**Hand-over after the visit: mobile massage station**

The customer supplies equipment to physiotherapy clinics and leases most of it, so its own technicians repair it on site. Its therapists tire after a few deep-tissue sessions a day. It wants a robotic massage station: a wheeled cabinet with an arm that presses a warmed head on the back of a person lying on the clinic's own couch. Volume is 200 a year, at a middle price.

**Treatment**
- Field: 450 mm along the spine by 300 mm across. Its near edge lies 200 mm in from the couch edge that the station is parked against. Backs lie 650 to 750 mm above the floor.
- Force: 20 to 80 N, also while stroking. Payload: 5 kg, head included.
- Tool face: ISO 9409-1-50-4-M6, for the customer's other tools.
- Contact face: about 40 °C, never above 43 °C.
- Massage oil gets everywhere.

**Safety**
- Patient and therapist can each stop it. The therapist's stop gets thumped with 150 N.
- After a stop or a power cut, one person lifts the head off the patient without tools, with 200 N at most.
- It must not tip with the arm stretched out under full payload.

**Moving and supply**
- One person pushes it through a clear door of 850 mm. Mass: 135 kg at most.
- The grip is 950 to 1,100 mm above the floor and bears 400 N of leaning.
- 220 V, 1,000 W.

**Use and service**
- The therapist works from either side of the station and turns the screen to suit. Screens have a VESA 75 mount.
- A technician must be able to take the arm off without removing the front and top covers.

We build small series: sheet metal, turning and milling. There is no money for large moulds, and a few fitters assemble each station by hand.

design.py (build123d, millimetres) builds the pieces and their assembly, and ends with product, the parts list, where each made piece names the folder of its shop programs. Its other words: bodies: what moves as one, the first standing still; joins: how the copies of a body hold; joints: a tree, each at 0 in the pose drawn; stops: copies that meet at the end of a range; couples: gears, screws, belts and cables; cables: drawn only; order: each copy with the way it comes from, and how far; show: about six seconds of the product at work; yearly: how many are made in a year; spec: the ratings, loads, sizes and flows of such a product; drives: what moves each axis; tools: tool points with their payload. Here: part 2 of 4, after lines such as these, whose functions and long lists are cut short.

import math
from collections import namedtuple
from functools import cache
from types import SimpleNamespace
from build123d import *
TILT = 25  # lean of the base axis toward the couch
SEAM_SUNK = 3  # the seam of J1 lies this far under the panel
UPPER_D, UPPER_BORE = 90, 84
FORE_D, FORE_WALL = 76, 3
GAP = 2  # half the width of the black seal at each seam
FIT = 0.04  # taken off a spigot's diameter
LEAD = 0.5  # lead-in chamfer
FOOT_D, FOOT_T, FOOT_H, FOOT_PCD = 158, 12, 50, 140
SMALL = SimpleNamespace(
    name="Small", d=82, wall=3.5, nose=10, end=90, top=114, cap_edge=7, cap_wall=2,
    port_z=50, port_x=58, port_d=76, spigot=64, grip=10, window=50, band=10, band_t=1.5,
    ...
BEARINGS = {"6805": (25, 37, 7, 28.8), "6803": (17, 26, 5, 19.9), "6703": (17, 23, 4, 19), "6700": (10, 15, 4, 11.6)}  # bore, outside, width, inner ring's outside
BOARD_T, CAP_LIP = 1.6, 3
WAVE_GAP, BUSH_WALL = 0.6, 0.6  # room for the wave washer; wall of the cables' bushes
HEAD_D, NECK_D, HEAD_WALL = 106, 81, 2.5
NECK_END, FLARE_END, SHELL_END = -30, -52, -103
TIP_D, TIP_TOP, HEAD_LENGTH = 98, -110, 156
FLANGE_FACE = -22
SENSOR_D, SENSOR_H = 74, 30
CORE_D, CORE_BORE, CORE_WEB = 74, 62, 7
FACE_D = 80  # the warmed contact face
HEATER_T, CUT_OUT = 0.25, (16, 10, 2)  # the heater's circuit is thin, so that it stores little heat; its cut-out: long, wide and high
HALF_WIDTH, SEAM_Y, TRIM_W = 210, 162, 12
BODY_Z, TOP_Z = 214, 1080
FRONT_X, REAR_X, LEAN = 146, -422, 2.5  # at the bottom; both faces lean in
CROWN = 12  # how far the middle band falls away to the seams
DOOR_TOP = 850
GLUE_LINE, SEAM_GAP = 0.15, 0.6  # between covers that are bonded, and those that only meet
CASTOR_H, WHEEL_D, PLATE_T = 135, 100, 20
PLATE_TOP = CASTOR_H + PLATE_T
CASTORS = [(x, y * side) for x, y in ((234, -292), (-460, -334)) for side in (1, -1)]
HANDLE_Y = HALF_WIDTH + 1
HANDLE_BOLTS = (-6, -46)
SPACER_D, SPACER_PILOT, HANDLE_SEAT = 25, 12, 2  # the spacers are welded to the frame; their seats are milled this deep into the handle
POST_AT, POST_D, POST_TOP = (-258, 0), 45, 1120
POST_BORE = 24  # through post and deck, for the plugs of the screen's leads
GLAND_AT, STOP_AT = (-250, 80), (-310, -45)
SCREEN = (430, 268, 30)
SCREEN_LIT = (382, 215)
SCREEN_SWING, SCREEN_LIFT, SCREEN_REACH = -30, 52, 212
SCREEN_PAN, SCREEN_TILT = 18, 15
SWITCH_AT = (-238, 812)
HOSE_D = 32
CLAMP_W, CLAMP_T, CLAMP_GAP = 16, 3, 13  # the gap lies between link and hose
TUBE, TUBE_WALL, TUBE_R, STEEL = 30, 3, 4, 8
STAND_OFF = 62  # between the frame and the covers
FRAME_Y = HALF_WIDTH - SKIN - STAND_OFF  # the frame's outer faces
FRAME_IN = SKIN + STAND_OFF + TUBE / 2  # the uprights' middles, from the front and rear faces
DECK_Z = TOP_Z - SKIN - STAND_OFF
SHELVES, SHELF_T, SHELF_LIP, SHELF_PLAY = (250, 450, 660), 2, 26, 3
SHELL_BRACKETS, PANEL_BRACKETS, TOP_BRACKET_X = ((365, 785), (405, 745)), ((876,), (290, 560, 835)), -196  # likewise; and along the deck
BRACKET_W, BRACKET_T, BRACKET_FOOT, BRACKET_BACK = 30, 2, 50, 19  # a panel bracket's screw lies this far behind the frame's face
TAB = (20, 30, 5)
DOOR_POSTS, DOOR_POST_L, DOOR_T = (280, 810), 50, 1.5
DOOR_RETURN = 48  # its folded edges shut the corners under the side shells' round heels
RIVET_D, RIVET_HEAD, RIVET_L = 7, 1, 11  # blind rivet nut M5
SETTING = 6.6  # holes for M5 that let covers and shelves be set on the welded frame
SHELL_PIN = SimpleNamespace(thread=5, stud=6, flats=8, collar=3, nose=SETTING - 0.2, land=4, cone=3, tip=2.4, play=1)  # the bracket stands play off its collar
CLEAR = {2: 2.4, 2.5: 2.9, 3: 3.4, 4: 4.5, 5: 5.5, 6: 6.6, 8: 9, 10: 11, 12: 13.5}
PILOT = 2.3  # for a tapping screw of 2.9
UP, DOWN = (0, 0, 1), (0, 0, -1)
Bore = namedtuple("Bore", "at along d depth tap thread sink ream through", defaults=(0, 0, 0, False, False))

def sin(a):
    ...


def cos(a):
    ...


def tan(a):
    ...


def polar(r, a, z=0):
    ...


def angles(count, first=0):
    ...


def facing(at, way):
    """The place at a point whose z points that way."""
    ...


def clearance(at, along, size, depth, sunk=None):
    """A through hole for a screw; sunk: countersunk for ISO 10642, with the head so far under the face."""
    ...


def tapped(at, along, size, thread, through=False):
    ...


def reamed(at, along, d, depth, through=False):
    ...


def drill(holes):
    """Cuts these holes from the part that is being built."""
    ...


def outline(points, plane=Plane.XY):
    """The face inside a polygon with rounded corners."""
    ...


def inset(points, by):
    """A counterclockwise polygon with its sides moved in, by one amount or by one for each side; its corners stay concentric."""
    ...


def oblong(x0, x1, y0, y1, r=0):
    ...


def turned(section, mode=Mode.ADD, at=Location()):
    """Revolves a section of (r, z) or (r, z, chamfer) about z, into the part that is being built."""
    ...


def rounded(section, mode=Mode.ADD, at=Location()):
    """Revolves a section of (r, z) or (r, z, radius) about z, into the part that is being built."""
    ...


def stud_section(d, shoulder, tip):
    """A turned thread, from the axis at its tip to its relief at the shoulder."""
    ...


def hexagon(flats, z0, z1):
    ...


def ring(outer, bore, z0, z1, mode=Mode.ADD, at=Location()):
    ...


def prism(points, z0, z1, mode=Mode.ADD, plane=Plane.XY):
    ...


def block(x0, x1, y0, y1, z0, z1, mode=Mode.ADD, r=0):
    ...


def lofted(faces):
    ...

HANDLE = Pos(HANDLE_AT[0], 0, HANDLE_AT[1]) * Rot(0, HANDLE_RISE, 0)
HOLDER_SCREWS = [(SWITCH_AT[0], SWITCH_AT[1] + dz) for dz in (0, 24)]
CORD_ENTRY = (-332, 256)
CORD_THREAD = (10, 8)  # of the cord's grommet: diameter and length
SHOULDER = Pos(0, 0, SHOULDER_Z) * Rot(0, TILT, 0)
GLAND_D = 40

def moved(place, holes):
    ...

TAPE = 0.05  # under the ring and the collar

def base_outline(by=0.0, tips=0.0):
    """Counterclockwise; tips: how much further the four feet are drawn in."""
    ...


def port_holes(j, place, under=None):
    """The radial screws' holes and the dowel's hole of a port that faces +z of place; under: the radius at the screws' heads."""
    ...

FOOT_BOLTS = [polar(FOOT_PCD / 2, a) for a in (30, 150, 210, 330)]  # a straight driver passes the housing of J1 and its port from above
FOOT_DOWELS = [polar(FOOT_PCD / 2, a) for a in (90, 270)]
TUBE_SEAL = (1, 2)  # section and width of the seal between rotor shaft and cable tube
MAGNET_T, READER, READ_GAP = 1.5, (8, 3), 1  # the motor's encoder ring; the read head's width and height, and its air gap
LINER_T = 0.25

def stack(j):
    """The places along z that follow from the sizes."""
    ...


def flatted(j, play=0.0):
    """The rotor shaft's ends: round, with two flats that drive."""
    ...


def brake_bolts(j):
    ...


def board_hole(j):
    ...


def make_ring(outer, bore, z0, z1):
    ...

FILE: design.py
def make_flexspline(j):
    r, bore, z = j.mesh / 2 - 0.1, j.tube[0] / 2 + 1, j.race_w
    with BuildPart() as cup:
        turned([(bore, z), (j.hub / 2, z), (j.hub / 2, z + 0.6), (r, z + 0.6), (r, j.gear_end), (r - 0.7, j.gear_end), (r - 0.7, z + 1.3), (j.hub / 2, z + 1.3), (j.hub / 2, z + 3), (bore, z + 3)])
    return cup.part


def make_driven_disc(j, d, z0, z1):
    """The wave generator, or the brake's friction disc: on the shaft's flats."""
    with BuildPart() as part:
        turned([(0, z0), (d / 2, z0, LEAD), (d / 2, z1, LEAD), (0, z1)])
        extrude(Plane.XY.offset(z0) * flatted(j, 0.05), amount=z1 - z0, mode=Mode.SUBTRACT)
    return part.part


def brake_disc(j):
    return j.brake_pcd - 3 * j.brake_screw, stack(j).brake + 2, stack(j).brake + 5


def make_brake(j):
    """Coil, springs and armature in one case."""
    z, (d, z0, z1) = stack(j).brake, brake_disc(j)
    with BuildPart() as brake:
        ring(j.brake[0], j.shaft + 2, z, z + j.brake[1])
        ring(d + 1, 0, z0 - 0.1, z1 + 0.1, Mode.SUBTRACT)
        drill([clearance((x, y, z), UP, j.brake_screw, j.brake[1]) for x, y, _ in brake_bolts(j)])
    return brake.part


def make_joint_ring(j):
    """Slid on the cable tube until its lip meets the tube's end, and bonded with a medium retaining compound, so that a puller takes it off."""
    z, outer, seat, lip = stack(j), j.rings[1] / 2, (BEARINGS[j.tube_bearing][0] + 0.02) / 2, j.tube[1] / 2
    with BuildPart() as part:
        turned([(seat, z.cup + 0.5, 0.3), (outer, z.cup + 0.5), (outer, z.ring_top), (lip, z.ring_top), (lip, z.tube_end), (seat, z.tube_end)])
    return part.part


def reader_span(j):
    """The radii between which the read head lies over both rings."""
    return board_hole(j) / 2 + 1, j.rings[0] / 2 + 1


def make_reader(j):
    with BuildPart() as head:
        block(-READER[0] / 2, READER[0] / 2, *reader_span(j), -READER[1], 0)
    return head.part


def make_circlip(j):
    (groove, thick, outer), top = j.clip, stack(j).generator
    with BuildPart() as clip:
        ring(outer, groove, top - thick, top)
        block(-1, 1, 0, outer, top - thick, top, Mode.SUBTRACT)
    return clip.part


def make_tube_seal(j):
    """Keeps the reducer's grease out of the hollow rotor; its spring closes it 0.1 a side further than the cable tube lets it."""
    low = stack(j).shaft_start + 0.3
    return make_ring(j.tube[0] + 2 * TUBE_SEAL[0] + 0.06, j.tube[0] - 0.2, low, low + TUBE_SEAL[1])


def make_lip_seal(j):
    (d, width), z = j.lip_seal, stack(j).seal
    with BuildPart() as seal:
        turned([(j.shaft / 2 - 0.15, z + 0.4), (j.shaft / 2 + 1, z), (d / 2 + 0.05, z), (d / 2 + 0.05, z + width), (j.shaft / 2 + 1.5, z + width), (j.shaft / 2 - 0.15, z + 1)])
    return seal.part


def make_wave_washer(j):
    """Drawn flat and a little into the carrier; free, its waves are 2 high"""
    return make_ring(BEARINGS[j.bearing][1] - 0.3, j.lip_seal[0] + 0.2, j.front - WAVE_GAP - 0.2, j.front)


def make_cable_liner(j):
    """Keeps the twisting cable off the edges of flange and tube."""
    outer, bore, top = j.tube[1] / 2 - 0.05, j.tube[1] / 2 - 0.05 - LINER_T, stack(j).ring_top + 0.5
    with BuildPart() as liner:
        turned([(bore, -j.web - 1, 0.3), (outer + 1.5, -j.web - 1), (outer + 1.5, -j.web), (outer, -j.web), (outer, top), (bore, top)])
    return liner.part


def make_bush(d, length, wall):
    """A rubber sleeve for a cable's hole of d; z from the hole's mouth."""
    return make_ring(d + 0.2, d - 2 * wall, -length, 0)


def make_bearing_ring(name, outer):
    bore, d, width, split = BEARINGS[name]
    return make_ring(d, split + 0.1, 0, width) if outer else make_ring(split, bore, 0, width)


# Each kind of socket with its plug, keyed unlike the others: deep, wide, high, and its cable's diameter.
# The plugs pass the liners one after the other: Power, 11.4 across its corners, and Arm signal, 7.8, that of 14.4; Wrist, 7.5, and Signal, 6.1, that of 7.8.
SOCKET = {"Power": (14, 10.2, 5.2, 5), "Wrist": (9, 6, 4.5, 3.5), "Arm signal": (7, 7, 3.5, 3), "Signal": (7, 5, 3.5, 2.5), "Tool": (7, 6, 3, 2.5), "Large motor": (12, 14, 9, 0), "Small motor": (8, 11, 6, 0)}
# Its pins from its mouth, with x toward the cable: x, y, pad, hole.
PINS = {"Power": [(-7, y, 3.8, 2) for y in (2.5, -2.5)], "Wrist": [(-4.5, y, 2.4, 1.3) for y in (1.5, -1.5)], "Arm signal": [(x, y, 1.4, 0.8) for x in (-2.5, -4.5) for y in (2, 0, -2)],
        "Signal": [(x, y, 1.4, 0.8) for x in (-2.5, -4.5) for y in (1, -1)], "Tool": [(-3.5, 1.5 * (n - 1.5), 1.1, 0.6) for n in range(4)],
        "Large motor": [(-8.5, 4.6 * n, 3.8, 2) for n in (1, 0, -1)] + [(-3, 2 * (n - 1.5), 1.4, 0.8) for n in range(4)],
        "Small motor": [(-5.6, 3.2 * n, 2.2, 1.2) for n in (1, 0, -1)] + [(-2, 2 * (n - 1.5), 1.4, 0.8) for n in range(4)]}


def sockets(j):
    """Each socket's kind and its place on the board, with x toward the cable: three by the port, three round the cable tube."""
    _, wide, _, cable = SOCKET[j.power]
    motor, x = j.name + " motor", cable_rise(j) - 3.1 * cable
    inward = lambda a: Rot(0, 0, a) * Pos(board_hole(j) / 2 + 3, 0) * Rot(0, 0, 180)
    return {"port power": (j.power, Pos(x, -3)), "port signal": (j.signal, Pos(x, wide / 2 + 1)), "motor": (motor, Pos(x, -(wide + SOCKET[motor][1]) / 2 - 4)),
            "tube power": (j.power, inward(180)), "tube signal": (j.signal, inward(135)), "branch": (j.branch[0], inward(j.branch[1]))}


def cable_rise(j):
    """The radius at which cables rise between the motor and the housing's wall."""
    return (j.carrier_d / 2 + j.d / 2 - j.wall) / 2


def make_socket(kind):
    deep, wide, high, _ = SOCKET[kind]
    with BuildPart() as socket:
        block(-deep, 0, -wide / 2, wide / 2, 0, high)
        block(-0.6 * deep, -1, -1, 1, high - 0.6, high, Mode.SUBTRACT)
        for x, y, _, hole in PINS[kind]:
            ring(hole - 0.2, 0, -BOARD_T, 0, at=Pos(x, y))
    return socket.part


# ================================================================ head
PLUG_Z, PLUG_ANGLES, PLUG_PAD, PLUG_THREAD, PLUG_HOLE = -84, (-46, -74), 5, 9, 12.3
PLUG_END = Pos(0, 0, 11) * Rot(0, -55, 0) * Pos(0, 0, 24)  # where the lead leaves an angled plug
SHELL_SCREWS = [(-22, -62), (4, -76), (110, -66), (225, -66)]
CAMERA_ANGLE, CAMERA_Z, CAMERA = 180, -88, (24, 60, 26)  # on the far side
CAMERA_X = HEAD_D / 2 + 1
RELEASE = SimpleNamespace(z=-61, x=61, boss=25, recess=20.5, wall=4, guard=4, well=19, thread=10, deep=16)  # the brake release over the camera, sunk in a guard
PIN_Z, PIN_ANGLES, TWIST = -96, (45, 135, 240, 315), 25  # the tip's twist lock; one pin is out of step, so that it goes in one way only
PIN_D, PIN_RAMP = 4, 0.8  # the slots' ramps draw the tip this far up to its shoulder
LOCK_ANGLE, DETENT_ANGLE, LOCK_Z = 60, 190, -106.5
PLUNGER = (4, 9, 2.5, 0.8)  # the detent: thread, length, ball, and how far that stands out
TIP_GROOVE = (9, 1.2, 0.8)  # round the tip: under its top, wide, deep
TIP_VENT = (18, -116, 2)  # angle, z and diameter
SENSOR_END = FLANGE_FACE - SENSOR_H
CORE_FLOOR = SENSOR_END - CORE_WEB
TIP_PLUG = -86
CONTACTS = [polar(10, PLUG_ANGLES[0] + a) for a in (-75, -25, 25, 75)]  # two for the heater, two for its thermistor
CONTACT_PIN, CONTACT_PAD = (2.5, 12), (6, 6)  # diameter and length
TOOL_BOLTS = [polar(25, a) for a in angles(4, 45)]  # ISO 9409-1-50-4-M6, with its bore of 31.5 and dowel of 6
CORE_BOLTS = [polar(25, a) for a in angles(4)]
TOOL_PILOT = 31.5
HOLDER_DISC = (52, TIP_PLUG + 2, TIP_PLUG + 7)  # diameter, from and to; it passes the twist lock's pins
HOLDER_STEM, HOLDER_FOOT, HOLDER_PILOT = 12, (24, 4), (7, 2.5)  # diameters and heights
HOLDER_DOWEL, HOLDER_SCREW_Z = polar(8.5, 45, CORE_FLOOR), -69
HEATER_SOCKET, HEATER_SOCKET_AT = (7, 14, 10), (20, 90)  # wide, long and high; radius and angle


def tool_flange_section():
    j, floor = SMALL, -GAP - SMALL.grip
    return [(10, FLANGE_FACE + 5), (TOOL_PILOT / 2, FLANGE_FACE + 5), (TOOL_PILOT / 2, FLANGE_FACE, LEAD), (SENSOR_D / 2, FLANGE_FACE, LEAD), (SENSOR_D / 2, -GAP, LEAD), (j.spigot / 2, -GAP, LEAD), (j.spigot / 2, floor), (10, floor)]


def tool_flange_holes():
    depth = -GAP - SMALL.grip - FLANGE_FACE
    return port_holes(SMALL, Location(), SENSOR_D / 2) + [tapped((x, y, FLANGE_FACE), UP, 6, depth, True) for x, y, _ in TOOL_BOLTS] + [reamed((25, 0, FLANGE_FACE), UP, 6, 6)]


def make_tool_flange():
    """Inside the head's neck."""
    with BuildPart() as flange:
        turned(tool_flange_section())
        drill(tool_flange_holes())
    return flange.part


def sensor_holes():
    return [tapped((x, y, SENSOR_END), UP, 6, 10) for x, y, _ in CORE_BOLTS]


def make_force_sensor():
    pilot = (TOOL_PILOT - FIT) / 2
    with BuildPart() as sensor:
        turned([(0, SENSOR_END + 4), (TOOL_PILOT / 2, SENSOR_END + 4), (TOOL_PILOT / 2, SENSOR_END, LEAD), (SENSOR_D / 2, SENSOR_END, 1), (SENSOR_D / 2, FLANGE_FACE, 1), (pilot, FLANGE_FACE), (pilot, FLANGE_FACE + 3, LEAD), (0, FLANGE_FACE + 3)])
        drill(sensor_holes() + [clearance((x, y, FLANGE_FACE), DOWN, 6, SENSOR_H) for x, y, _ in TOOL_BOLTS] + [Bore((25, 0, FLANGE_FACE), DOWN, 6.1, 7)])
        for p in TOOL_BOLTS:
            ring(11, 0, SENSOR_END, FLANGE_FACE - 8, Mode.SUBTRACT, Pos(p))
    return sensor.part


def core_section():
    pilot = (TOOL_PILOT - FIT) / 2
    return [(0, CORE_FLOOR), (CORE_BORE / 2, CORE_FLOOR), (CORE_BORE / 2, TIP_TOP, 1), (CORE_D / 2, TIP_TOP, LEAD), (CORE_D / 2, SENSOR_END, LEAD), (pilot, SENSOR_END), (pilot, SENSOR_END + 3, LEAD), (0, SENSOR_END + 3)]


CORE_LEAD_ANGLE, CORE_LEAD_Z = -90, -72  # the heater's plug passes this hole
CORE_LEAD = Bore(polar(CORE_D / 2, CORE_LEAD_ANGLE, CORE_LEAD_Z), polar(-1, CORE_LEAD_ANGLE), 12, (CORE_D - CORE_BORE) / 2 + 1, through=True)


def core_holes():
    r, wall = CORE_D / 2, (CORE_D - CORE_BORE) / 2
    holes = [clearance((x, y, SENSOR_END), DOWN, 6, CORE_WEB) for x, y, _ in CORE_BOLTS] + [tapped(polar(r, a, z), polar(-1, a), 3, wall, True) for a, z in SHELL_SCREWS]
    holes += [reamed(polar(r, a, PIN_Z), polar(-1, a), PIN_D, wall, True) for a in PIN_ANGLES]
    holes += [tapped(polar(r, a, LOCK_Z), polar(-1, a), size, wall, True) for a, size in ((LOCK_ANGLE, 3), (DETENT_ANGLE, PLUNGER[0]))]
    seat = [Bore((0, 0, CORE_FLOOR), UP, *HOLDER_PILOT), tapped((0, 0, CORE_FLOOR), UP, 3, CORE_WEB + 3, True), reamed(HOLDER_DOWEL, UP, 3, 4)]
    return holes + seat + [CORE_LEAD]


def make_head_core():
    """The fixed half of the quick coupling."""
    with BuildPart() as core:
        turned(core_section())
        drill(core_holes())
    return core.part


HEATER_SOCKET_PLACE = Rot(0, 0, HEATER_SOCKET_AT[1]) * Pos(HEATER_SOCKET_AT[0], 0, HOLDER_DISC[2] - 1)


def make_contact_holder():
    """Insulates the spring pins from the core, and keeps their leads off the tip. A pilot centres it, a dowel clocks it and one screw holds it"""
    (d, low, high), stem, (foot, foot_h), (pilot, seat) = HOLDER_DISC, HOLDER_STEM / 2, HOLDER_FOOT, HOLDER_PILOT
    wide, long, _ = (size / 2 + GLUE_LINE for size in HEATER_SOCKET)
    with BuildPart() as holder:
        turned([(0, low), (d / 2, low, LEAD), (d / 2, high, LEAD), (stem, high), (stem, CORE_FLOOR - foot_h, 1), (foot / 2, CORE_FLOOR - foot_h), (foot / 2, CORE_FLOOR),
                (pilot / 2 - 0.15, CORE_FLOOR), (pilot / 2 - 0.15, CORE_FLOOR + seat - 0.5, LEAD), (0, CORE_FLOOR + seat - 0.5)])
        ring(6.2, 0, low, HOLDER_SCREW_Z, Mode.SUBTRACT)
        drill([clearance((0, 0, low), UP, 3, CORE_FLOOR + seat - low), Bore(HOLDER_DOWEL, DOWN, 3.2, foot_h, through=True)])
        drill([Bore((x, y, low), UP, CONTACT_PIN[0] + 0.2, high - low, through=True) for x, y, _ in CONTACTS])
        prism(oblong(-wide, wide, -long, long), 0, 1, Mode.SUBTRACT, Plane(HEATER_SOCKET_PLACE))
    return holder.part


def make_heater_socket():
    """With its plug and latch; the leads leave along y."""
    wide, long, high = HEATER_SOCKET
    with BuildPart() as socket:
        block(-wide / 2, wide / 2, -long / 2, long / 2, 0, high)
        block(-1, 1, 0, long / 2 - 1, high - 0.6, high, Mode.SUBTRACT)
    return socket.part


def make_contact_pin():
    """From its plunger's tip, pressed in by half its stroke; its collar bears on the holder."""
    d, length = CONTACT_PIN
    with BuildPart() as pin:
        turned([(0, 0), (0.75, 0, 0.3), (0.75, 1.5), (d / 2 + 0.6, 1.5), (d / 2 + 0.6, 2), (d / 2, 2), (d / 2, length), (0, length)])
    return pin.part


def make_contact_pad():
    d, length = CONTACT_PAD
    with BuildPart() as pad:
        turned([(0, 0), (d / 2, 0), (d / 2, -1), (1, -1), (1, -length), (0, -length)])
    return pad.part


def head_shell_section():
    neck, body, w = NECK_D / 2, HEAD_D / 2, HEAD_WALL
    return [(neck, -GAP - 1), (neck - w, -GAP - 1), (neck - w, NECK_END - 0.7, 22), (body - w, FLARE_END - 0.7, 12), (body - w, SHELL_END), (body, SHELL_END, 1), (body, FLARE_END, 14), (neck, NECK_END, 20)]


def radial(a, z):
    """The place on the head's axis whose z points out at this angle."""
    return Plane((0, 0, z), DOWN, polar(1, a)).location


RELEASE_AXIS = radial(CAMERA_ANGLE, RELEASE.z)


def plug_holes():
    return [Bore(polar(CAMERA_X, a, PLUG_Z), polar(-1, a), PLUG_HOLE, PLUG_PAD, through=True) for a in PLUG_ANGLES]


def make_head_shell():
    outer = HEAD_D / 2
    with BuildPart() as shell:
        rounded(head_shell_section())
        for a, z in SHELL_SCREWS:
            ring(9, 0, CORE_D / 2, outer - 1, at=radial(a, z))
            turned([(0, 30), (1.7, 30), (1.7, outer - 3), (3.1, outer - 3), (3.1, outer + 1), (0, outer + 1)], Mode.SUBTRACT, radial(a, z))
        for a in PLUG_ANGLES:
            ring(18, 0, CAMERA_X - PLUG_PAD, CAMERA_X, at=radial(a, PLUG_Z))
        drill(plug_holes())
        pad = Plane(radial(CAMERA_ANGLE, CAMERA_Z))  # the camera's bracket
        prism(oblong(-9, 9, -16, 16, 3), CAMERA_X - 6, CAMERA_X, plane=pad)
        drill(moved(pad.location, [clearance((0, y, CAMERA_X), DOWN, 3, 6) for y in (10, -10)] + [Bore((0, 0, CAMERA_X), DOWN, 6, 6, through=True)]))
        b, root = RELEASE, outer - 4
        ring(b.recess, 0, CORE_D / 2, b.x, Mode.SUBTRACT, RELEASE_AXIS)
        turned([(b.recess / 2, root), (b.boss / 2, root), (b.boss / 2, b.x + b.guard, 1), (b.well / 2, b.x + b.guard, LEAD), (b.well / 2, b.x), (PLUG_HOLE / 2, b.x), (PLUG_HOLE / 2, b.x - b.wall), (b.recess / 2, b.x - b.wall)], at=RELEASE_AXIS)
    return shell.part


def make_tip():
    """The treatment tip: its plug twists up ramps on four pins until a ball clicks in, and a screw, which stays in the core when it is backed out, bars it from turning back. It insulates the warm face."""
    r, plug, end, w = TIP_D / 2, CORE_BORE / 2 - 0.25, 4 - HEAD_LENGTH, 3
    with BuildPart() as tip:
        rounded([(4, TIP_PLUG), (plug, TIP_PLUG, 1.5), (plug, TIP_TOP), (r, TIP_TOP, 3), (r, end, 8.5), (FACE_D / 2 + 0.1, end), (FACE_D / 2 + 0.1, end + 2), (FACE_D / 2 - 4, end + 2), (FACE_D / 2 - 4, end + 2 + w),
                 (r - w, end + 2 + w, 5), (r - w, TIP_TOP - w), (plug - 7, TIP_TOP - w), (plug - 7, TIP_PLUG - w), (4, TIP_PLUG - w)])
        for a in PIN_ANGLES:
            seat, low = PIN_Z + PIN_D / 2, PIN_Z - PIN_D / 2 - 0.4
            for turn, z1, sweep_by in ((-4.5, seat, TWIST + 9), (TWIST - 5, TIP_PLUG + 1, 10)):
                slot = outline(oblong(plug - 4.2, plug + 1, low, z1), Plane((0, 0, 0), polar(1, a + turn), polar(1, a + turn - 90)))
                revolve(slot, Axis.Z, sweep_by, mode=Mode.SUBTRACT)
            prism([(-4, PIN_Z), (5, PIN_Z), (5, seat + PIN_RAMP), (-4, seat)], plug - 4.1, plug + 1, Mode.SUBTRACT, Plane((0, 0, 0), polar(1, a + TWIST / 2 + 90), polar(1, a + TWIST / 2)))
        ring(3.2, 0, plug - 4.6, plug + 1, Mode.SUBTRACT, radial(LOCK_ANGLE, LOCK_Z))
        turned([(0, plug - 1.1), (2.1, plug + 1), (0, plug + 1)], Mode.SUBTRACT, radial(DETENT_ANGLE, LOCK_Z))
        under, wide, deep = TIP_GROOVE
        ring(TIP_D + 2, TIP_D - 2 * deep, TIP_TOP - under - wide, TIP_TOP - under, Mode.SUBTRACT)
        ring(TIP_VENT[2], 0, r - w - 1, r + 1, Mode.SUBTRACT, radial(*TIP_VENT[:2]))
        for at in CONTACTS:
            ring(CONTACT_PAD[0] + 0.5, 0, TIP_PLUG - 1, TIP_PLUG, Mode.SUBTRACT, Pos(at))
            ring(2.5, 0, TIP_PLUG - w, TIP_PLUG, Mode.SUBTRACT, Pos(at))
    return tip.part


def make_ball_plunger():
    """z from the end with the ball."""
    d, length, ball, out = PLUNGER
    with BuildPart() as plunger:
        turned([(0, 0), (d / 2, 0, 0.4), (d / 2, length), (0, length)])
        with Locations((0, 0, ball / 2 - out)):
            Sphere(ball / 2)
        block(-0.3, 0.3, -d, d, length - 1, length, Mode.SUBTRACT)
    return plunger.part


def face_section():
    back = 6 - HEAD_LENGTH
    return [(0, -HEAD_LENGTH), (FACE_D / 4, -HEAD_LENGTH, 80), (FACE_D / 2, back - 2.5, 1), (FACE_D / 2, back), (0, back)]


def make_contact_face():
    with BuildPart() as face:
        rounded(face_section())
    return face.part


def make_heater():
    """A printed circuit on the contact face's back; its thermistor, fuse and cut-out are drawn as one block"""
    back, (length, width, height) = 6 - HEAD_LENGTH, CUT_OUT
    with BuildPart() as heater:
        ring(60, 0, back, back + HEATER_T)
        block(-length / 2, length / 2, -width / 2, width / 2, back, back + HEATER_T + height)
    return heater.part


def make_head_plug():
    """A panel socket with its angled plug."""
    with BuildPart() as plug:
        turned([(0, -PLUG_THREAD), (6, -PLUG_THREAD), (6, 0), (8.5, 0), (8.5, 3), (6, 3), (6, 11), (0, 11)])
        with Locations((0, 0, 11)):
            Sphere(7)
        turned([(0, -24), (5.5, -24), (5.5, -14), (7.5, -14, 1), (7.5, -5, 1), (5.5, -5), (4.5, 0), (0, 0)], at=PLUG_END)
    return plug.part


def make_release_switch():
    """For a hole of 12; z from the floor of its guard. Its button is drawn in one with its body"""
    with BuildPart() as switch:
        turned([(0, -RELEASE.deep), (5, -RELEASE.deep), (5, -RELEASE.thread), (6, -RELEASE.thread), (6, 0), (7, 0), (7, 1.5, LEAD), (4.5, 1.5), (4.5, 3, LEAD), (0, 3)])
    return switch.part


def camera_holes():
    return [tapped((0, y, 0), UP, 3, 6) for y in (10, -10)]


def make_camera():
    """z out from its bracket; its three lenses look along +x, at the body."""
    deep, wide, high = CAMERA
    with BuildPart() as camera:
        prism(oblong(-wide / 2, wide / 2, 0, deep, 6), -high / 2, high / 2, plane=Plane.YZ)
        for y in (-18, 0, 18):
            ring(10, 0, -1, 1, Mode.SUBTRACT, facing((high / 2, y, deep / 2), (1, 0, 0)))
        drill(camera_holes())
    return camera.part


# ================================================================ hose clamps
def clamp_layout(d):
    """The hose's distance from the link's axis, and the three screws' places."""
    hose = d / 2 + CLAMP_GAP + HOSE_D / 2
    return hose, (-d / 2 - CLAMP_T - 4.5, d / 2 + CLAMP_GAP / 2, hose + HOSE_D / 2 + CLAMP_T + 4.5)


CLAMP_SPLIT, CAP_EAR, CLAMP_EAR = 0.5, 5, 8


def make_clamp_half(d, ear, hole):
    """A clamp and its cap, drawn shut by three screws, grip a link; the hose slides in their eye."""
    hose, screws = clamp_layout(d)
    with BuildPart() as half:
        with BuildSketch():
            Circle(d / 2 + CLAMP_T)
            with Locations((hose, 0)):
                Circle(HOSE_D / 2 + CLAMP_T)
            with Locations(((screws[0] + screws[2]) / 2, 0)):
                Rectangle(screws[2] - screws[0] + 8, 2 * ear)
            Circle(d / 2, mode=Mode.SUBTRACT)
            with Locations((hose, 0)):
                Circle(HOSE_D / 2 + 0.5, mode=Mode.SUBTRACT)
            with Locations((0, CLAMP_SPLIT - d)):
                Rectangle(4 * d, 2 * d, mode=Mode.SUBTRACT)
        extrude(amount=CLAMP_W / 2, both=True)
        drill([Bore((x, ear, 0), (0, -1, 0), hole, ear, through=True) for x in screws])
    return half.part


def make_forearm_clamp():
    return make_clamp_half(FORE_D, CLAMP_EAR, PILOT)


def make_forearm_clamp_cap():
    return make_clamp_half(FORE_D, CAP_EAR, CLEAR[3])


def make_upper_arm_clamp():
    return make_clamp_half(UPPER_D, CLAMP_EAR, PILOT)


def make_upper_arm_clamp_cap():
    return make_clamp_half(UPPER_D, CAP_EAR, CLEAR[3])


CUFF_END, HOSE_END, CUFF_MOUTH = 62, -11, -30


def make_hose_cuff():
    """Its neck lies in the last clamp; the hose is pushed into its mouth, where a barb catches in the corrugations."""
    neck, w, socket = HOSE_D / 2 + 0.5, CLAMP_W / 2, HOSE_D / 2 + 0.2
    mouth = [(neck - 2, HOSE_END), (socket, HOSE_END), (socket, CUFF_MOUTH + 8), (socket - 0.8, CUFF_MOUTH + 8), (socket, CUFF_MOUTH + 4), (socket, CUFF_MOUTH), (18.5, CUFF_MOUTH, 1), (18.5, -w - 0.3), (neck, -w - 0.3)]
    with BuildPart() as cuff:
        rounded(mouth + [(neck, w), (20.5, w, 1), (20.5, CUFF_END, 4), (9, CUFF_END), (9, CUFF_END - 2.5), (18, CUFF_END - 2.5, 2), (18, w + 2.5), (neck - 2, w + 2.5)])
    return cuff.part


# ================================================================ frame
FRAME_FOOT = PLATE_TOP + STEEL
TUBE_Y = FRAME_Y - TUBE / 2
FOOT = SHOULDER * Pos(0, 0, -SEAM_SUNK - FOOT_H)  # the arm's mounting face
BEND_R = 10
DECK_REAR, PLATE_FRONT = -326, 96  # the arm plate ends at this x, and this far down the slope from the arm's axis


def upright_place(front, z):
    """On an upright's middle at this height, with x out of the cabinet and z up the tube."""
    x = FRONT_X - (z - BODY_Z) * tan(LEAN) - FRAME_IN / cos(LEAN) if front else REAR_X + (z - BODY_Z) * tan(LEAN) + FRAME_IN / cos(LEAN)
    return Pos(x, 0, z) * Rot(0, 0, 0 if front else 180) * Rot(0, -LEAN, 0)


def up_tube(z):
    return (z - FRAME_FOOT) / cos(LEAN)


def under_plate(x, below=STEEL):
    """The height of the arm plate's sloped part, so far below its top."""
    return FOOT.position.Z - (x - FOOT.position.X) * tan(TILT) - below / cos(TILT)


def knee_x(below=STEEL):
    return (under_plate(0, below) - DECK_Z + below) / tan(TILT)


def upright_top(front, out=0):
    """The x and z at which an upright meets the arm plate, so far out from its middle."""
    foot = upright_place(front, FRAME_FOOT).position.X + (out if front else -out) / cos(LEAN)
    z = (under_plate(foot) - FRAME_FOOT) / (1 - tan(TILT) * tan(LEAN)) + FRAME_FOOT if front else DECK_Z - STEEL
    return foot + (z - FRAME_FOOT) * tan(LEAN) * (-1 if front else 1), z


def upright_cuts(front):
    """Its length on the middle, and the mitres at its foot and top."""
    return up_tube(upright_top(front)[1]), -LEAN, -LEAN - TILT * front


SHELF_SCREW = 16  # under a shelf's top
EARTH_Z = 330


def upright_holes(front):
    """Alike on both flanks, so that one piece serves left and right."""
    across_at = lambda z, d, x=0: Bore((x, TUBE / 2, up_tube(z)), (0, -1, 0), d, TUBE, through=True)
    holes = [across_at(z - SHELF_SCREW, RIVET_D) for z in SHELVES] + [across_at(z, RIVET_D, TUBE / 2 - BRACKET_BACK) for z in PANEL_BRACKETS[front]]
    return holes if front else holes + [across_at(EARTH_Z, CLEAR[5])] + [Bore((TUBE / 2, 0, up_tube(z)), (-1, 0, 0), RIVET_D, TUBE_WALL, through=True) for z in DOOR_POSTS]


def square_tube(z0, z1):
    half = TUBE / 2
    prism(oblong(-half, half, -half, half, TUBE_R), z0, z1)
    prism(inset(oblong(-half, half, -half, half, TUBE_R), TUBE_WALL), z0, z1, Mode.SUBTRACT)


def make_upright(front):
    length, foot, top = upright_cuts(front)
    with BuildPart() as tube:
        square_tube(-TUBE, length + TUBE)
        split(bisect_by=Plane((0, 0, 0), z_dir=(-sin(foot), 0, cos(foot))), keep=Keep.TOP)
        split(bisect_by=Plane((0, 0, length), z_dir=(-sin(top), 0, cos(top))), keep=Keep.BOTTOM)
        drill(upright_holes(front))
    return tube.part


def make_front_upright():
    return make_upright(True)


def make_rear_upright():
    return make_upright(False)


INNER_Y = FRAME_Y - TUBE
SHELF_SIDES = (-INNER_Y, INNER_Y - SHELF_PLAY)  # screwed to the near uprights; the far lip hangs on two screws' ends, so the frame's width may stray


def cross_tube_holes():
    """A vent for welding."""
    return [Bore((TUBE / 2, 0, 0), (-1, 0, 0), 4, TUBE_WALL, through=True)]


def make_cross_tube():
    with BuildPart() as tube:
        square_tube(-INNER_Y, INNER_Y)
        drill(cross_tube_holes())
    return tube.part


STRIP_W, STRIP_BOLTS = 56, (-85, 0, 85)
STRIP_X = [upright_place(front, FRAME_FOOT).position.X for front in (True, False)]


def make_foot_strip():
    with BuildPart() as strip:
        block(-STRIP_W / 2, STRIP_W / 2, -FRAME_Y - 10, FRAME_Y + 10, 0, STEEL, r=6)
        drill([clearance((0, y, STEEL), DOWN, 8, STEEL) for y in STRIP_BOLTS])
    return strip.part


POST_BOLTS = [polar(17.5, a) for a in angles(3, 60)]
GLAND_BOLTS = [(0, y, 0) for y in (26, -26)]
STOP_WINDOW = (STOP_AT[0] + 26, STOP_AT[1])


def deck_holes():
    """Cut with the blank: x, y and diameter."""
    holes = [(POST_AT[0] + x, POST_AT[1] + y, CLEAR[5]) for x, y, _ in POST_BOLTS] + [(GLAND_AT[0] + x, GLAND_AT[1] + y, CLEAR[5]) for x, y, _ in GLAND_BOLTS]
    return holes + [(*POST_AT, POST_BORE), (*GLAND_AT, 30), (*STOP_WINDOW, 36)]


def arm_plate_holes():
    holes = [Bore((x, y, DECK_Z), DOWN, d, STEEL, through=True) for x, y, d in deck_holes()]
    return holes + moved(FOOT, [tapped(p, DOWN, 8, STEEL, True) for p in FOOT_BOLTS] + [Bore((0, 0, 0), DOWN, 40, STEEL, through=True)] + [Bore(p, DOWN, 6.1, STEEL, through=True) for p in FOOT_DOWELS])


def make_arm_plate():
    """The deck under the screen post, bent down to carry the arm."""
    ends = [(FOOT * Pos(PLATE_FRONT, 0, -below)).position for below in (STEEL, 0)]
    side = [(DECK_REAR, DECK_Z - STEEL), (knee_x(), DECK_Z - STEEL, BEND_R), *((p.X, p.Z) for p in ends), (knee_x(0), DECK_Z, BEND_R + STEEL), (DECK_REAR, DECK_Z)]
    with BuildPart() as plate:
        prism(side, -FRAME_Y, FRAME_Y, plane=Plane.XZ)
        drill(arm_plate_holes())
    return plate.part


GUSSET_Z = 880

def gusset_holes():
    """For the pilots of the handle's spacers, and for the tip of the top cover's screw."""
    spots = [(p.X, p.Z, SPACER_PILOT) for p in ((HANDLE * Pos(s, 0, 0)).position for s in HANDLE_BOLTS)] + [(TOP_BRACKET_X, DECK_Z - BRACKET_BACK, CLEAR[5])]
    return [Bore((x, y, STEEL), DOWN, d, STEEL, through=True) for x, y, d in spots]


def make_gusset():
    """Drawn flat: x forward, y up. It ties the uprights to the arm plate and carries the handle."""
    inner = lambda front, z: (upright_place(front, z).position.X + (-TUBE if front else TUBE) / 2 / cos(LEAN), z)
    with BuildPart() as gusset:
        prism([inner(False, GUSSET_Z + 50), (knee_x() - 20, GUSSET_Z + 50, 40), (-60, GUSSET_Z, 40), inner(True, GUSSET_Z), upright_top(True, -TUBE / 2), (knee_x(), DECK_Z - STEEL, BEND_R + 2), upright_top(False, -TUBE / 2)], 0, STEEL)
        drill(gusset_holes())
    return gusset.part


GUSSET_Y = FRAME_Y - TUBE_R  # its outer face


WINDOW = (STRIP_X[1] + 36, STRIP_X[0] - 36, 170)  # in the base plate: rear, front, half width
FLOOR_T, FLOOR_SCREWS = 1.5, [(x, side * (WINDOW[2] + 11)) for x in (WINDOW[0] + 30, WINDOW[1] - 30) for side in (1, -1)]


def make_floor_sheet():
    """Shuts the base plate's window against hands and dust."""
    rear, front, half = WINDOW
    with BuildPart() as floor:
        block(rear - 7, front + 7, -half - 22, half + 22, 0, FLOOR_T, r=6)
        drill([clearance((x, y, FLOOR_T), DOWN, 5, FLOOR_T) for x, y in FLOOR_SCREWS])
    return floor.part


def base_plate_holes():
    spots = [(x, y, 12) for x, y in CASTORS] + [(x, y, 8) for x in STRIP_X for y in STRIP_BOLTS]
    return [tapped((x, y, PLATE_T), DOWN, size, PLATE_T, True) for x, y, size in spots] + [tapped((x, y, PLATE_T), DOWN, 5, 11) for x, y in FLOOR_SCREWS]


def make_base_plate():
    """Its black edge shows under the white cover; its weight keeps the cart upright."""
    with BuildPart() as plate:
        prism(base_outline(), 0, PLATE_T)
        block(*WINDOW[:2], -WINDOW[2], WINDOW[2], 0, PLATE_T, Mode.SUBTRACT, 40)
        drill(base_plate_holes())
    return plate.part


def tab_holes():
    return [tapped((0, 0, TAB[2]), DOWN, 5, TAB[2], True)]


def make_frame_tab():
    with BuildPart() as tab:
        block(-TAB[0] / 2, TAB[0] / 2, -TAB[1] / 2, TAB[1] / 2, 0, TAB[2])
        drill(tab_holes())
    return tab.part


# A bracket is drawn with its leg on z = 0, its screw at the origin and x toward the cover: how far its corner lies from the screw, and how its foot leans.
BRACKET_TAIL, BRACKET_Y = 9, FRAME_Y + RIVET_HEAD + BRACKET_T
SHELL_BRACKET = (STAND_OFF - TAB[0] / 2 - TAPE, 0)
PANEL_BRACKET = (BRACKET_BACK + STAND_OFF - CROWN * (BRACKET_Y / SEAM_Y) ** 2 - TAPE, math.degrees(math.atan(CROWN * (2 * BRACKET_Y - BRACKET_FOOT) / SEAM_Y ** 2)))


def make_bracket(reach, lean):
    """Its foot is bonded to a cover while both are held on the frame, so that the screw's hole meets its thread."""
    t = BRACKET_T
    toe = (reach + BRACKET_FOOT * sin(lean), BRACKET_FOOT * cos(lean))
    section = [(-BRACKET_TAIL, 0), (reach, 0, 2 * t), toe, (toe[0] - t * cos(lean), toe[1] + t * sin(lean)), (reach - t * tan(45 - lean / 2), t, t), (-BRACKET_TAIL, t)]
    with BuildPart() as bracket:
        prism(section, -BRACKET_W / 2, BRACKET_W / 2, plane=Plane.XZ)
        ring(SETTING, 0, 0, t, Mode.SUBTRACT)
    return bracket.part


def make_shell_bracket():
    return make_bracket(*SHELL_BRACKET)


def make_panel_bracket():
    return make_bracket(*PANEL_BRACKET)


def shell_pin_ends():
    """The sections of its stud and of its nose; z from the tab's face."""
    p = SHELL_PIN
    tip = p.collar + p.land + p.cone
    return stud_section(p.thread, 0, -p.stud), [(0, tip), (p.tip / 2, tip), (p.nose / 2, tip - p.cone), (p.nose / 2, p.collar)]


def make_hex_stud(flats, low, high):
    """Hexagon bar with a turned end on each side."""
    with BuildPart() as stud:
        hexagon(flats, low[-1][1], high[-1][1])
        turned(low + high[::-1])
    return stud.part


def make_shell_pin():
    """Screwed into a front tab; its cone finds the hole in a side shell's bracket, where no driver reaches."""
    return make_hex_stud(SHELL_PIN.flats, *shell_pin_ends())


SPACER_L = HANDLE_Y + HANDLE_SEAT - GUSSET_Y


def spacer_section():
    pilot = (SPACER_PILOT - 0.1) / 2
    return [(0, 2 - STEEL), (pilot, 2 - STEEL, LEAD), (pilot, 0), (SPACER_D / 2, 0), (SPACER_D / 2, SPACER_L, 1), (0, SPACER_L)]


def spacer_holes():
    return [tapped((0, 0, SPACER_L), DOWN, 8, 21)]


def make_handle_spacer():
    with BuildPart() as spacer:
        turned(spacer_section())
        drill(spacer_holes())
    return spacer.part


# Bought units on the shelves: shelf, middle x and y, length, width, height.
UNITS = {"Arm supply": (0, -140, -54, 237, 100, 41), "Logic supply": (0, -140, 66, 220, 62, 31), "Release battery": (0, 22, 0, 70, 150, 40),
         "Arm controller": (1, -88, 0, 245, 180, 45), "Computer": (2, -102, 0, 260, 220, 55), "Head driver": (2, -283, 0, 80, 200, 60)}
RAIL_X, RAIL_L, RAIL_SCREWS = -276, 200, (-90, 90)
# On the 35 mm DIN rail (EN 60715): middle y, length, width, height. The second contactor stands beside the first.
RAIL_UNITS = {"Earth terminal": (-89, 60, 12, 45), "Breaker": (-64, 80, 36, 70), "Fuse block": (-36, 70, 18, 60), "Contactor": (-12.5, 77, 27, 85), "Safety relay": (42, 99, 22.5, 110), "Terminal block": (75, 50, 40, 45)}
CONTACTOR_PITCH = 28


def unit_holes(name):
    _, _, _, length, width, _ = UNITS[name]
    return [tapped((sx * (length / 2 - 14), sy * (width / 2 - 16), 0), UP, 4, 8) for sx in (1, -1) for sy in (1, -1)]


def shelf_span(level):
    """The x of its rear and front screws."""
    return [upright_place(front, SHELVES[level] - SHELF_SCREW).position.X for front in (False, True)]


def shelf_holes(level):
    """In its top: x, y and diameter."""
    holes = [(x + h.at[0], y + h.at[1], CLEAR[4]) for name, (on, x, y, *_) in UNITS.items() if on == level for h in unit_holes(name)]
    return holes + [(RAIL_X, y, CLEAR[5]) for y in RAIL_SCREWS if level == 1]


CLINCH = (6.4, 0.9, 8.7, 2)  # clinch nut M5: its shank and body, across and high


def lip_holes(level):
    near = [Bore((x, SHELF_SIDES[0], -SHELF_SCREW), (0, 1, 0), CLINCH[0], SHELF_T, through=True) for x in shelf_span(level)]
    return near + [Bore((x, SHELF_SIDES[1], -SHELF_SCREW - (SETTING - 5) / 2), (0, -1, 0), SETTING, SHELF_T, through=True) for x in shelf_span(level)]


SHELF_OVER = 13


def make_shelf(level):
    (rear, front), (near, far), t = shelf_span(level), SHELF_SIDES, SHELF_T
    section = [(near, -SHELF_LIP), (near + t, -SHELF_LIP), (near + t, -t, t), (far - t, -t, t), (far - t, -SHELF_LIP), (far, -SHELF_LIP), (far, 0, 2 * t), (near, 0, 2 * t)]
    with BuildPart() as shelf:
        prism(section, rear - SHELF_OVER, front + SHELF_OVER, plane=Plane.YZ)
        drill([Bore((x, y, 0), DOWN, d, t, through=True) for x, y, d in shelf_holes(level)] + lip_holes(level))
    return shelf.part


def make_lower_shelf():
    return make_shelf(0)


def make_middle_shelf():
    return make_shelf(1)


def make_upper_shelf():
    return make_shelf(2)


# The rear panel is drawn flat: x across, y up the rear uprights, z out of the cabinet.
DOOR = upright_place(False, FRAME_FOOT) * Pos(TUBE / 2 + RIVET_HEAD + DOOR_POST_L, 0, 0) * Rot(90, 90, 0)
DOOR_SCREWS = [(x, up_tube(z)) for x in (TUBE_Y, -TUBE_Y) for z in DOOR_POSTS]
FAN, FAN_AT, FAN_PITCH = (120, 25), (0, 570), 105
INLET, INLET_AT, INLET_PITCH = (28, 48), (60, 150), 40  # IEC 60320 C14 with switch and fuse
DOOR_EARTH = (INLET_AT[0], INLET_AT[1] + 80)
FAN_SCREWS = [(FAN_AT[0] + sx * FAN_PITCH / 2, FAN_AT[1] + sy * FAN_PITCH / 2) for sx in (1, -1) for sy in (1, -1)]
INLET_SCREWS = [(INLET_AT[0] + sx * INLET_PITCH / 2, INLET_AT[1]) for sx in (1, -1)]


DOOR_HALF, DOOR_SPAN = SEAM_Y - 0.5, (up_tube(BODY_Z), up_tube(DOOR_TOP) - 10)
RESET_AT = (-40, 654)  # in a hole of 22


def door_openings():
    with BuildSketch() as openings:
        for at in (FAN_AT, (-55, INLET_AT[1])):
            with Locations(at), GridLocations(0, 9, 1, 11):
                SlotOverall(88, 5)
        with Locations(INLET_AT):
            RectangleRounded(INLET[0] + 0.5, INLET[1] + 0.5, 1)
        for spots, d in ((DOOR_SCREWS, SETTING), (FAN_SCREWS, CLEAR[4]), (INLET_SCREWS, CLEAR[3]), ([DOOR_EARTH], CLEAR[5]), ([RESET_AT], 22.5)):
            with Locations(spots):
                Circle(d / 2)
    return openings.sketch


def make_rear_panel():
    x, t = DOOR_HALF, DOOR_T
    edge = [(x, t, 2 * t), (x, -DOOR_RETURN), (x - t, -DOOR_RETURN), (x - t, 0, t)]
    with BuildPart() as panel:
        prism(edge + [(-across, *rest) for across, *rest in edge[::-1]], -DOOR_SPAN[1], -DOOR_SPAN[0], plane=Plane.XZ)
        extrude(door_openings(), amount=t, mode=Mode.SUBTRACT)
    return panel.part


# ================================================================ screen post and hand switch
POST_H, POST_SEAT = POST_TOP - DECK_Z, (25, 22)
SWIVEL, STOP_PIN, STOP_PIN_R, STOP_PIN_OUT = 165, (6, 20), 17.5, 5  # a hardened pin, bonded in the post, ends the screen's swivel
POST_CABLE = (-22, POST_H - 31, 23)  # angle, height and diameter of the screen cable's hole; an HDMI plug of 20 x 10 passes before the slit bush goes in
POST_BUSH_L, POST_BUSH_WALL = 9, 5.5  # the bush closes that hole round the leads


def post_section():
    return [(POST_BORE / 2, 0), (POST_D / 2, 0, LEAD), (POST_D / 2, POST_H, 1), (POST_SEAT[0] / 2, POST_H, LEAD), (POST_SEAT[0] / 2, POST_H - POST_SEAT[1]), (POST_BORE / 2, POST_H - POST_SEAT[1])]


def post_holes():
    a, z, d = POST_CABLE
    pin = Bore(polar(STOP_PIN_R, SCREEN_SWING, POST_H), DOWN, STOP_PIN[0] + 0.1, STOP_PIN[1] - STOP_PIN_OUT)
    return [tapped(p, UP, 5, 12) for p in POST_BOLTS] + [pin, Bore(polar(POST_D / 2, a, z), polar(-1, a), d, POST_D / 2 - 4, through=True), tapped((-POST_D / 2, 0, POST_H - 11), (1, 0, 0), 6, (POST_D - POST_SEAT[0]) / 2, True)]


def make_screen_post():
    with BuildPart() as post:
        turned(post_section())
        drill(post_holes())
    return post.part


SWITCH_D, SWITCH_OUT, HOLDER_H = 27, 24, 44
SWITCH = Pos(SWITCH_AT[0], -HALF_WIDTH - SWITCH_OUT, SWITCH_AT[1] - 10)  # on its axis, at the holder's lower edge


def make_switch_holder():
    """A spring cradle; the switch's cone sits in it."""
    r = SWITCH_D / 2
    with BuildPart() as holder:
        ring(SWITCH_D + 5, 0, 0, HOLDER_H)
        block(-13, 13, 6, SWITCH_OUT, 0, HOLDER_H, r=2)
        turned([(0, 0), (r - 1.5, 0), (r, 12), (r, HOLDER_H), (0, HOLDER_H)], Mode.SUBTRACT)
        block(0.5 - r, r - 0.5, -SWITCH_D, 0, 0, HOLDER_H, Mode.SUBTRACT)
        drill([Bore((0, SWITCH_OUT, z - SWITCH.position.Z), (0, -1, 0), PILOT, 8) for _, z in HOLDER_SCREWS])
    return holder.part


# ================================================================ bought parts of the cart
def make_hand_switch():
    r = SWITCH_D / 2
    with BuildPart() as switch:
        rounded([(0, -44), (5.5, -44), (r - 1.5, 0), (r, 12), (r, 54, 3), (7.6, 54), (7.6, 46), (0, 46)])
    return switch.part


def make_switch_button():
    with BuildPart() as button:
        rounded([(0, 49), (7.5, 49), (7.5, 58, 2.5), (0, 58)])
    return button.part


CORD_D, COIL_R, COIL_TURNS = 4, 5.5, 50


def make_coiled_cord():
    """From the hand switch down to its grommet in the near shell."""
    start, y = SWITCH.position + Vector(0, 0, -44), -HALF_WIDTH - 12
    axis = Edge.make_spline([(SWITCH_AT[0] - 14, y - 4, 630), (SWITCH_AT[0] - 42, y, 450), (CORD_ENTRY[0] + 4, y, CORD_ENTRY[1] + 30)])
    coil = [axis @ (k / 6 / COIL_TURNS) + Vector(polar(COIL_R, 60 * k)) for k in range(6 * COIL_TURNS + 1)]
    lead = [start, start + Vector(0, 0, -30), start + Vector(-4, 4, -80), coil[0] + Vector(-1, -5, 22), coil[0] + Vector(-1, -5, 6)]
    tail = [Vector(CORD_ENTRY[0] + 2, y + 1, CORD_ENTRY[1] + 20), Vector(CORD_ENTRY[0], y - 2, CORD_ENTRY[1] + 6), Vector(CORD_ENTRY[0], -HALF_WIDTH - 4, CORD_ENTRY[1])]
    path = Edge.make_spline(lead + coil + tail, [DOWN, (0, 1, 0)])
    with BuildPart() as cord:
        with BuildSketch(Plane(start, z_dir=DOWN)):
            Circle(CORD_D / 2)
        sweep(path=Wire([path.trim(k / COIL_TURNS, (k + 1) / COIL_TURNS) for k in range(COIL_TURNS)]), clean=False)
    return cord.part


def make_cord_grommet():
    """Moulded on the cord; a nut on its stem takes the patient's pull into the shell."""
    d, length = CORD_THREAD
    with BuildPart() as grommet:
        turned([(0, -length), (d / 2, -length, LEAD), (d / 2, 0), (7.5, 0), (5, 4), (0, 4)])
    return grommet.part


TRAIL, WHEEL_W = 36, 64


def make_castor_stem():
    """z from the base plate's underside."""
    with BuildPart() as stem:
        turned([(0, -26), (9, -26), (9, -22), (6, -22), (6, PLATE_T - 2, 1), (0, PLATE_T - 2)])
        with BuildSketch():
            RegularPolygon(15, 6, major_radius=False)
        extrude(amount=-7)
    return stem.part


def make_castor_body():
    """With the brake's pedal."""
    axle = WHEEL_D / 2 - CASTOR_H
    with BuildPart() as body:
        ring(44, 0, -34, -7.05)
        prism([(-18, -30), (-12, axle - 6, 14), (TRAIL + 20, axle - 28, 18), (TRAIL + 54, axle + 46, 14), (18, -24)], -11, 11, plane=Plane.XZ)
        block(TRAIL + 30, TRAIL + 70, -8, 8, axle + 30, axle + 37)
        block(TRAIL + 56, TRAIL + 82, -24, 24, axle + 30, axle + 37, r=6)
        turned([(0, -26.05), (9.05, -26.05), (9.05, -21.95), (6.03, -21.95), (6.03, 0), (0, 0)], Mode.SUBTRACT)
        ring(12.06, 0, -20, 20, Mode.SUBTRACT, facing((TRAIL, 0, axle), (0, 1, 0)))
    return body.part


def make_castor_wheel():
    r, w = WHEEL_D / 2, WHEEL_W / 2
    half = [(6, 11.2), (r, 11.2, 3), (r, w, 6), (r - 12, w), (r - 14, w - 2), (0, w - 2)]
    with BuildPart() as wheel:
        rounded([(x, -z, *c) for x, z, *c in half[::-1]] + half)
    return wheel.part


PIVOT_Z = 42
LIFT_STOP = [(16, -20.43), (6, -20.05)]  # the knuckle's nose, 0.1 under the lowered beam; x and z in the beam's frame
SWING = Pos(*POST_AT, POST_TOP) * Rot(0, 0, SCREEN_SWING)
BEAM = SWING * Pos(0, 0, PIVOT_Z) * Rot(0, -SCREEN_LIFT, 0)
VIEW = Pos((BEAM * Pos(SCREEN_REACH, 0, 0)).position) * Rot(0, 0, SCREEN_PAN) * Rot(90 - SCREEN_TILT, 0, 0)  # at the ball, z toward the user
SCREEN_BACK = 57
BEAM_COVER = (52, 130, 33, 13, 1.5)  # for the leads, under the beam: from, to, depth from the axis, half width, wall
SCREEN_PLUG = (-30, 22, 9, -112, -146)  # of the video lead, under the screen: x, wide, thick, from and to
VESA = [(x, y, SCREEN_BACK) for x in (37.5, -37.5) for y in (37.5, -37.5)]  # VESA 75, M4


def make_screen_arm_spigot():
    with BuildPart() as spigot:
        turned([(0, -20), ((POST_SEAT[0] - FIT) / 2, -20, 1), ((POST_SEAT[0] - FIT) / 2, 0), (22, 0), (22, 2), (9, 2), (9, 12), (12, 12), (12, 16), (0, 16)])
        ring(STOP_PIN[0] + 0.1, 0, 0, 2, Mode.SUBTRACT, Pos(STOP_PIN_R, 0))
    return spigot.part


def make_screen_arm_knuckle():
    with BuildPart() as knuckle:
        ring(46, 0, 2.05, 20)
        with BuildSketch():
            SlotArc(CenterArc((0, 0), STOP_PIN_R, -SWIVEL, 2 * SWIVEL), STOP_PIN[0] + 0.4)
        extrude(amount=STOP_PIN_OUT + 1, mode=Mode.SUBTRACT)
        for y in (-21, 15.1):
            prism([(-17, 12), (17, 12), (17, PIVOT_Z + 17, 16), (-17, PIVOT_Z + 17, 16)], y, y + 5.9, plane=Plane.XZ)
        rest = [(SWING.inverse() * BEAM * Pos(x, 0, z)).position for x, z in LIFT_STOP]
        prism([(13, 18), (23, 18), (26, 30), *((p.X, p.Z) for p in rest)], -16, 16, plane=Plane.XZ)  # the nose that ends the beam's drop
        ring(10, 0, -20, 20, at=facing((0, 0, PIVOT_Z), (0, 1, 0)))
        for side in (1, -1):  # the pivot screw's heads
            turned([(0, 21), (7, 21), (7, 23, 1), (2, 23), (2, 21.5), (0, 21.5)], at=facing((0, 0, PIVOT_Z), (0, side, 0)))
        turned([(0, 0), (9.03, 0), (9.03, 11.95), (12.05, 11.95), (12.05, 16.05), (0, 16.05)], Mode.SUBTRACT)
    return knuckle.part


def make_screen_arm_beam():
    """The gas spring lies inside it."""
    ball, (x0, x1, deep, half, wall) = BEAM.inverse() * VIEW, BEAM_COVER
    with BuildPart() as beam:
        trough = oblong(-half, half, -deep, 0, 5)
        prism(trough, x0, x1, plane=Plane.YZ)
        prism(inset(trough, wall), x0, x1, Mode.SUBTRACT, Plane.YZ)
        prism([(-19, -19, 18), (60, -22, 100), (SCREEN_REACH, -14), (SCREEN_REACH, 14), (60, 26, 100), (-19, 19, 18)], -15, 15, plane=Plane.XZ)
        for y in (-15, 14):  # the sunk panel along each flank
            prism([(45, 2, 4), (SCREEN_REACH - 30, 2, 4), (SCREEN_REACH - 30, 12, 4), (45, 20, 4)], y, y + 1, Mode.SUBTRACT, Plane.XZ)
        add(Solid.make_sphere(22).moved(ball))
        add(Solid.make_sphere(15.04).moved(ball), mode=Mode.SUBTRACT)
        turned([(0, 0), (9, 6), (24, 30), (0, 30)], Mode.SUBTRACT, ball)
        ring(10.06, 0, -20, 20, Mode.SUBTRACT, facing((0, 0, 0), (0, 1, 0)))
    return beam.part


def make_screen_arm_head():
    with BuildPart() as head:
        Sphere(15)
        turned([(0, 0), (6.5, 0), (6.5, 36), (18, SCREEN_BACK - 3), (0, SCREEN_BACK - 3)])
        block(-46, 46, -46, 46, SCREEN_BACK - 3, SCREEN_BACK, r=8)
        drill([clearance(p, DOWN, 4, 3) for p in VESA])
    return head.part


def screen_holes():
    return [tapped(p, UP, 4, 8) for p in VESA]


GLASS_BED = 1


def make_glass_bed():
    (w, h), top = SCREEN_LIT, SCREEN_BACK + SCREEN[2] - 3
    with BuildPart() as bed:
        block(-w / 2, w / 2, -h / 2, h / 2, top - GLASS_BED, top)
        block(6 - w / 2, w / 2 - 6, 6 - h / 2, h / 2 - 6, top - GLASS_BED, top, Mode.SUBTRACT)
    return bed.part


def make_touchscreen():
    """The video lead's plug is drawn in one with it"""
    (w, h, t), front, (x, wide, thick, top, end) = SCREEN, SCREEN_BACK + SCREEN[2], SCREEN_PLUG
    with BuildPart() as screen:
        add(lofted([outline(inset(oblong(-w / 2, w / 2, -h / 2, h / 2, 20), by), Plane.XY.offset(z)) for by, z in ((14, SCREEN_BACK), (3, SCREEN_BACK + t / 2), (0, front))]))
        block(-SCREEN_LIT[0] / 2 - 1, SCREEN_LIT[0] / 2 + 1, -SCREEN_LIT[1] / 2 - 1, SCREEN_LIT[1] / 2 + 1, front - 3 - GLASS_BED, front, Mode.SUBTRACT)
        block(x - wide / 2, x + wide / 2, end, top, SCREEN_BACK - thick / 2, SCREEN_BACK + thick / 2, r=6)
        drill(screen_holes())
    return screen.part


def make_block(length, width, z0, z1, r=0):
    with BuildPart() as part:
        block(-length / 2, length / 2, -width / 2, width / 2, z0, z1, r=r)
    return part.part


GLAND_H, GLAND_BORE, GLAND_FOOT, GLAND_THREAD = TOP_Z + 24 - DECK_Z, 26, 13, 24


def gland_holes():
    return [tapped(p, UP, 5, GLAND_FOOT, True) for p in GLAND_BOLTS]


def make_hose_gland():
    with BuildPart() as gland:
        block(-GLAND_D / 2, GLAND_D / 2, -33, 33, 0, GLAND_FOOT, r=12)
        ring(GLAND_D, 0, 0, GLAND_H)
        ring(GLAND_BORE, 0, 0, GLAND_H, Mode.SUBTRACT)
        ring(HOSE_D + 1, 0, GLAND_H - 20, GLAND_H, Mode.SUBTRACT)
        drill(gland_holes())
    return gland.part


def make_gland_nut():
    with BuildPart() as nut:
        with BuildSketch(Plane.XY.offset(GLAND_H - GLAND_THREAD)):
            Circle(26)
            with PolarLocations(28, 12):
                Circle(3.5, mode=Mode.SUBTRACT)
            Circle(GLAND_D / 2, mode=Mode.SUBTRACT)
        extrude(amount=26)
    return nut.part


STOP_TRAVEL = 4


def make_stop_switch():
    """For a hole of 22; z from the cover's face."""
    with BuildPart() as switch:
        turned([(0, -32), (10, -32), (10, -14), (11, -14), (11, 0), (13, 0), (13, 5, 1), (5.05, 5), (5.05, 2), (7, 2), (7, -2 - STOP_TRAVEL), (0, -2 - STOP_TRAVEL)])
    return switch.part


def make_stop_button():
    with BuildPart() as button:
        rounded([(0, -2), (6.9, -2), (6.9, 2), (5, 2), (5, 11), (15, 14), (15, 21, 4), (0, 22)])
    return button.part


def make_panel_switch():
    """For a hole of 22; z from the panel's face. Its button is drawn in one with its body"""
    with BuildPart() as switch:
        turned([(0, -32), (10, -32), (10, -14), (11, -14), (11, 0), (14, 0), (14, 3, 1), (9, 3), (9, 5, 1), (0, 5)])
    return switch.part


def make_unit(name):
    """A closed case with shallow slots along its top."""
    _, _, _, length, width, height = UNITS[name]
    with BuildPart() as unit:
        block(-length / 2, length / 2, -width / 2, width / 2, 0, height, r=3)
        with Locations((0, 0, height)), GridLocations(0, 12, 1, int(width // 12) - 2):
            Box(length - 24, 5, 4, mode=Mode.SUBTRACT)
        drill(unit_holes(name))
    return unit.part


RAIL_SECTION = [(-17.5, 7.5), (-17.5, 6.5), (-13.5, 6.5), (-13.5, 0), (13.5, 0), (13.5, 6.5), (17.5, 6.5), (17.5, 7.5), (12.5, 7.5), (12.5, 1), (-12.5, 1), (-12.5, 7.5)]


def make_din_rail():
    with BuildPart() as rail:
        prism(RAIL_SECTION, -RAIL_L / 2, RAIL_L / 2, plane=Plane.XZ)
        drill([clearance((0, y, 1), DOWN, 5, 1) for y in RAIL_SCREWS])
    return rail.part


def make_rail_unit(name):
    _, length, width, height = RAIL_UNITS[name]
    half = [(17.5, 7.5), (17.5, 6.5), (16.9, 6.5), (17.6, 4), (length / 2, 4), (length / 2, 0.7 * height), (length / 4, 0.7 * height), (length / 4, height)]
    with BuildPart() as unit:
        prism(half + [(-x, z) for x, z in half[::-1]], -width / 2, width / 2, plane=Plane.XZ)
    return unit.part


def fan_holes():
    return [tapped((x - FAN_AT[0], y - FAN_AT[1], 0), DOWN, 4, FAN[1], True) for x, y in FAN_SCREWS]


def make_fan():
    size, deep = FAN
    with BuildPart() as fan:
        block(-size / 2, size / 2, -size / 2, size / 2, -deep, 0, r=6)
        ring(size - 4, 42, -deep, 0, Mode.SUBTRACT)
        with Locations((0, 0, -deep / 2)), PolarLocations(0.32 * size, 7):
            Box(0.36 * size, 1.5, 22, rotation=(50, 0, 0))
        drill(fan_holes())
    return fan.part
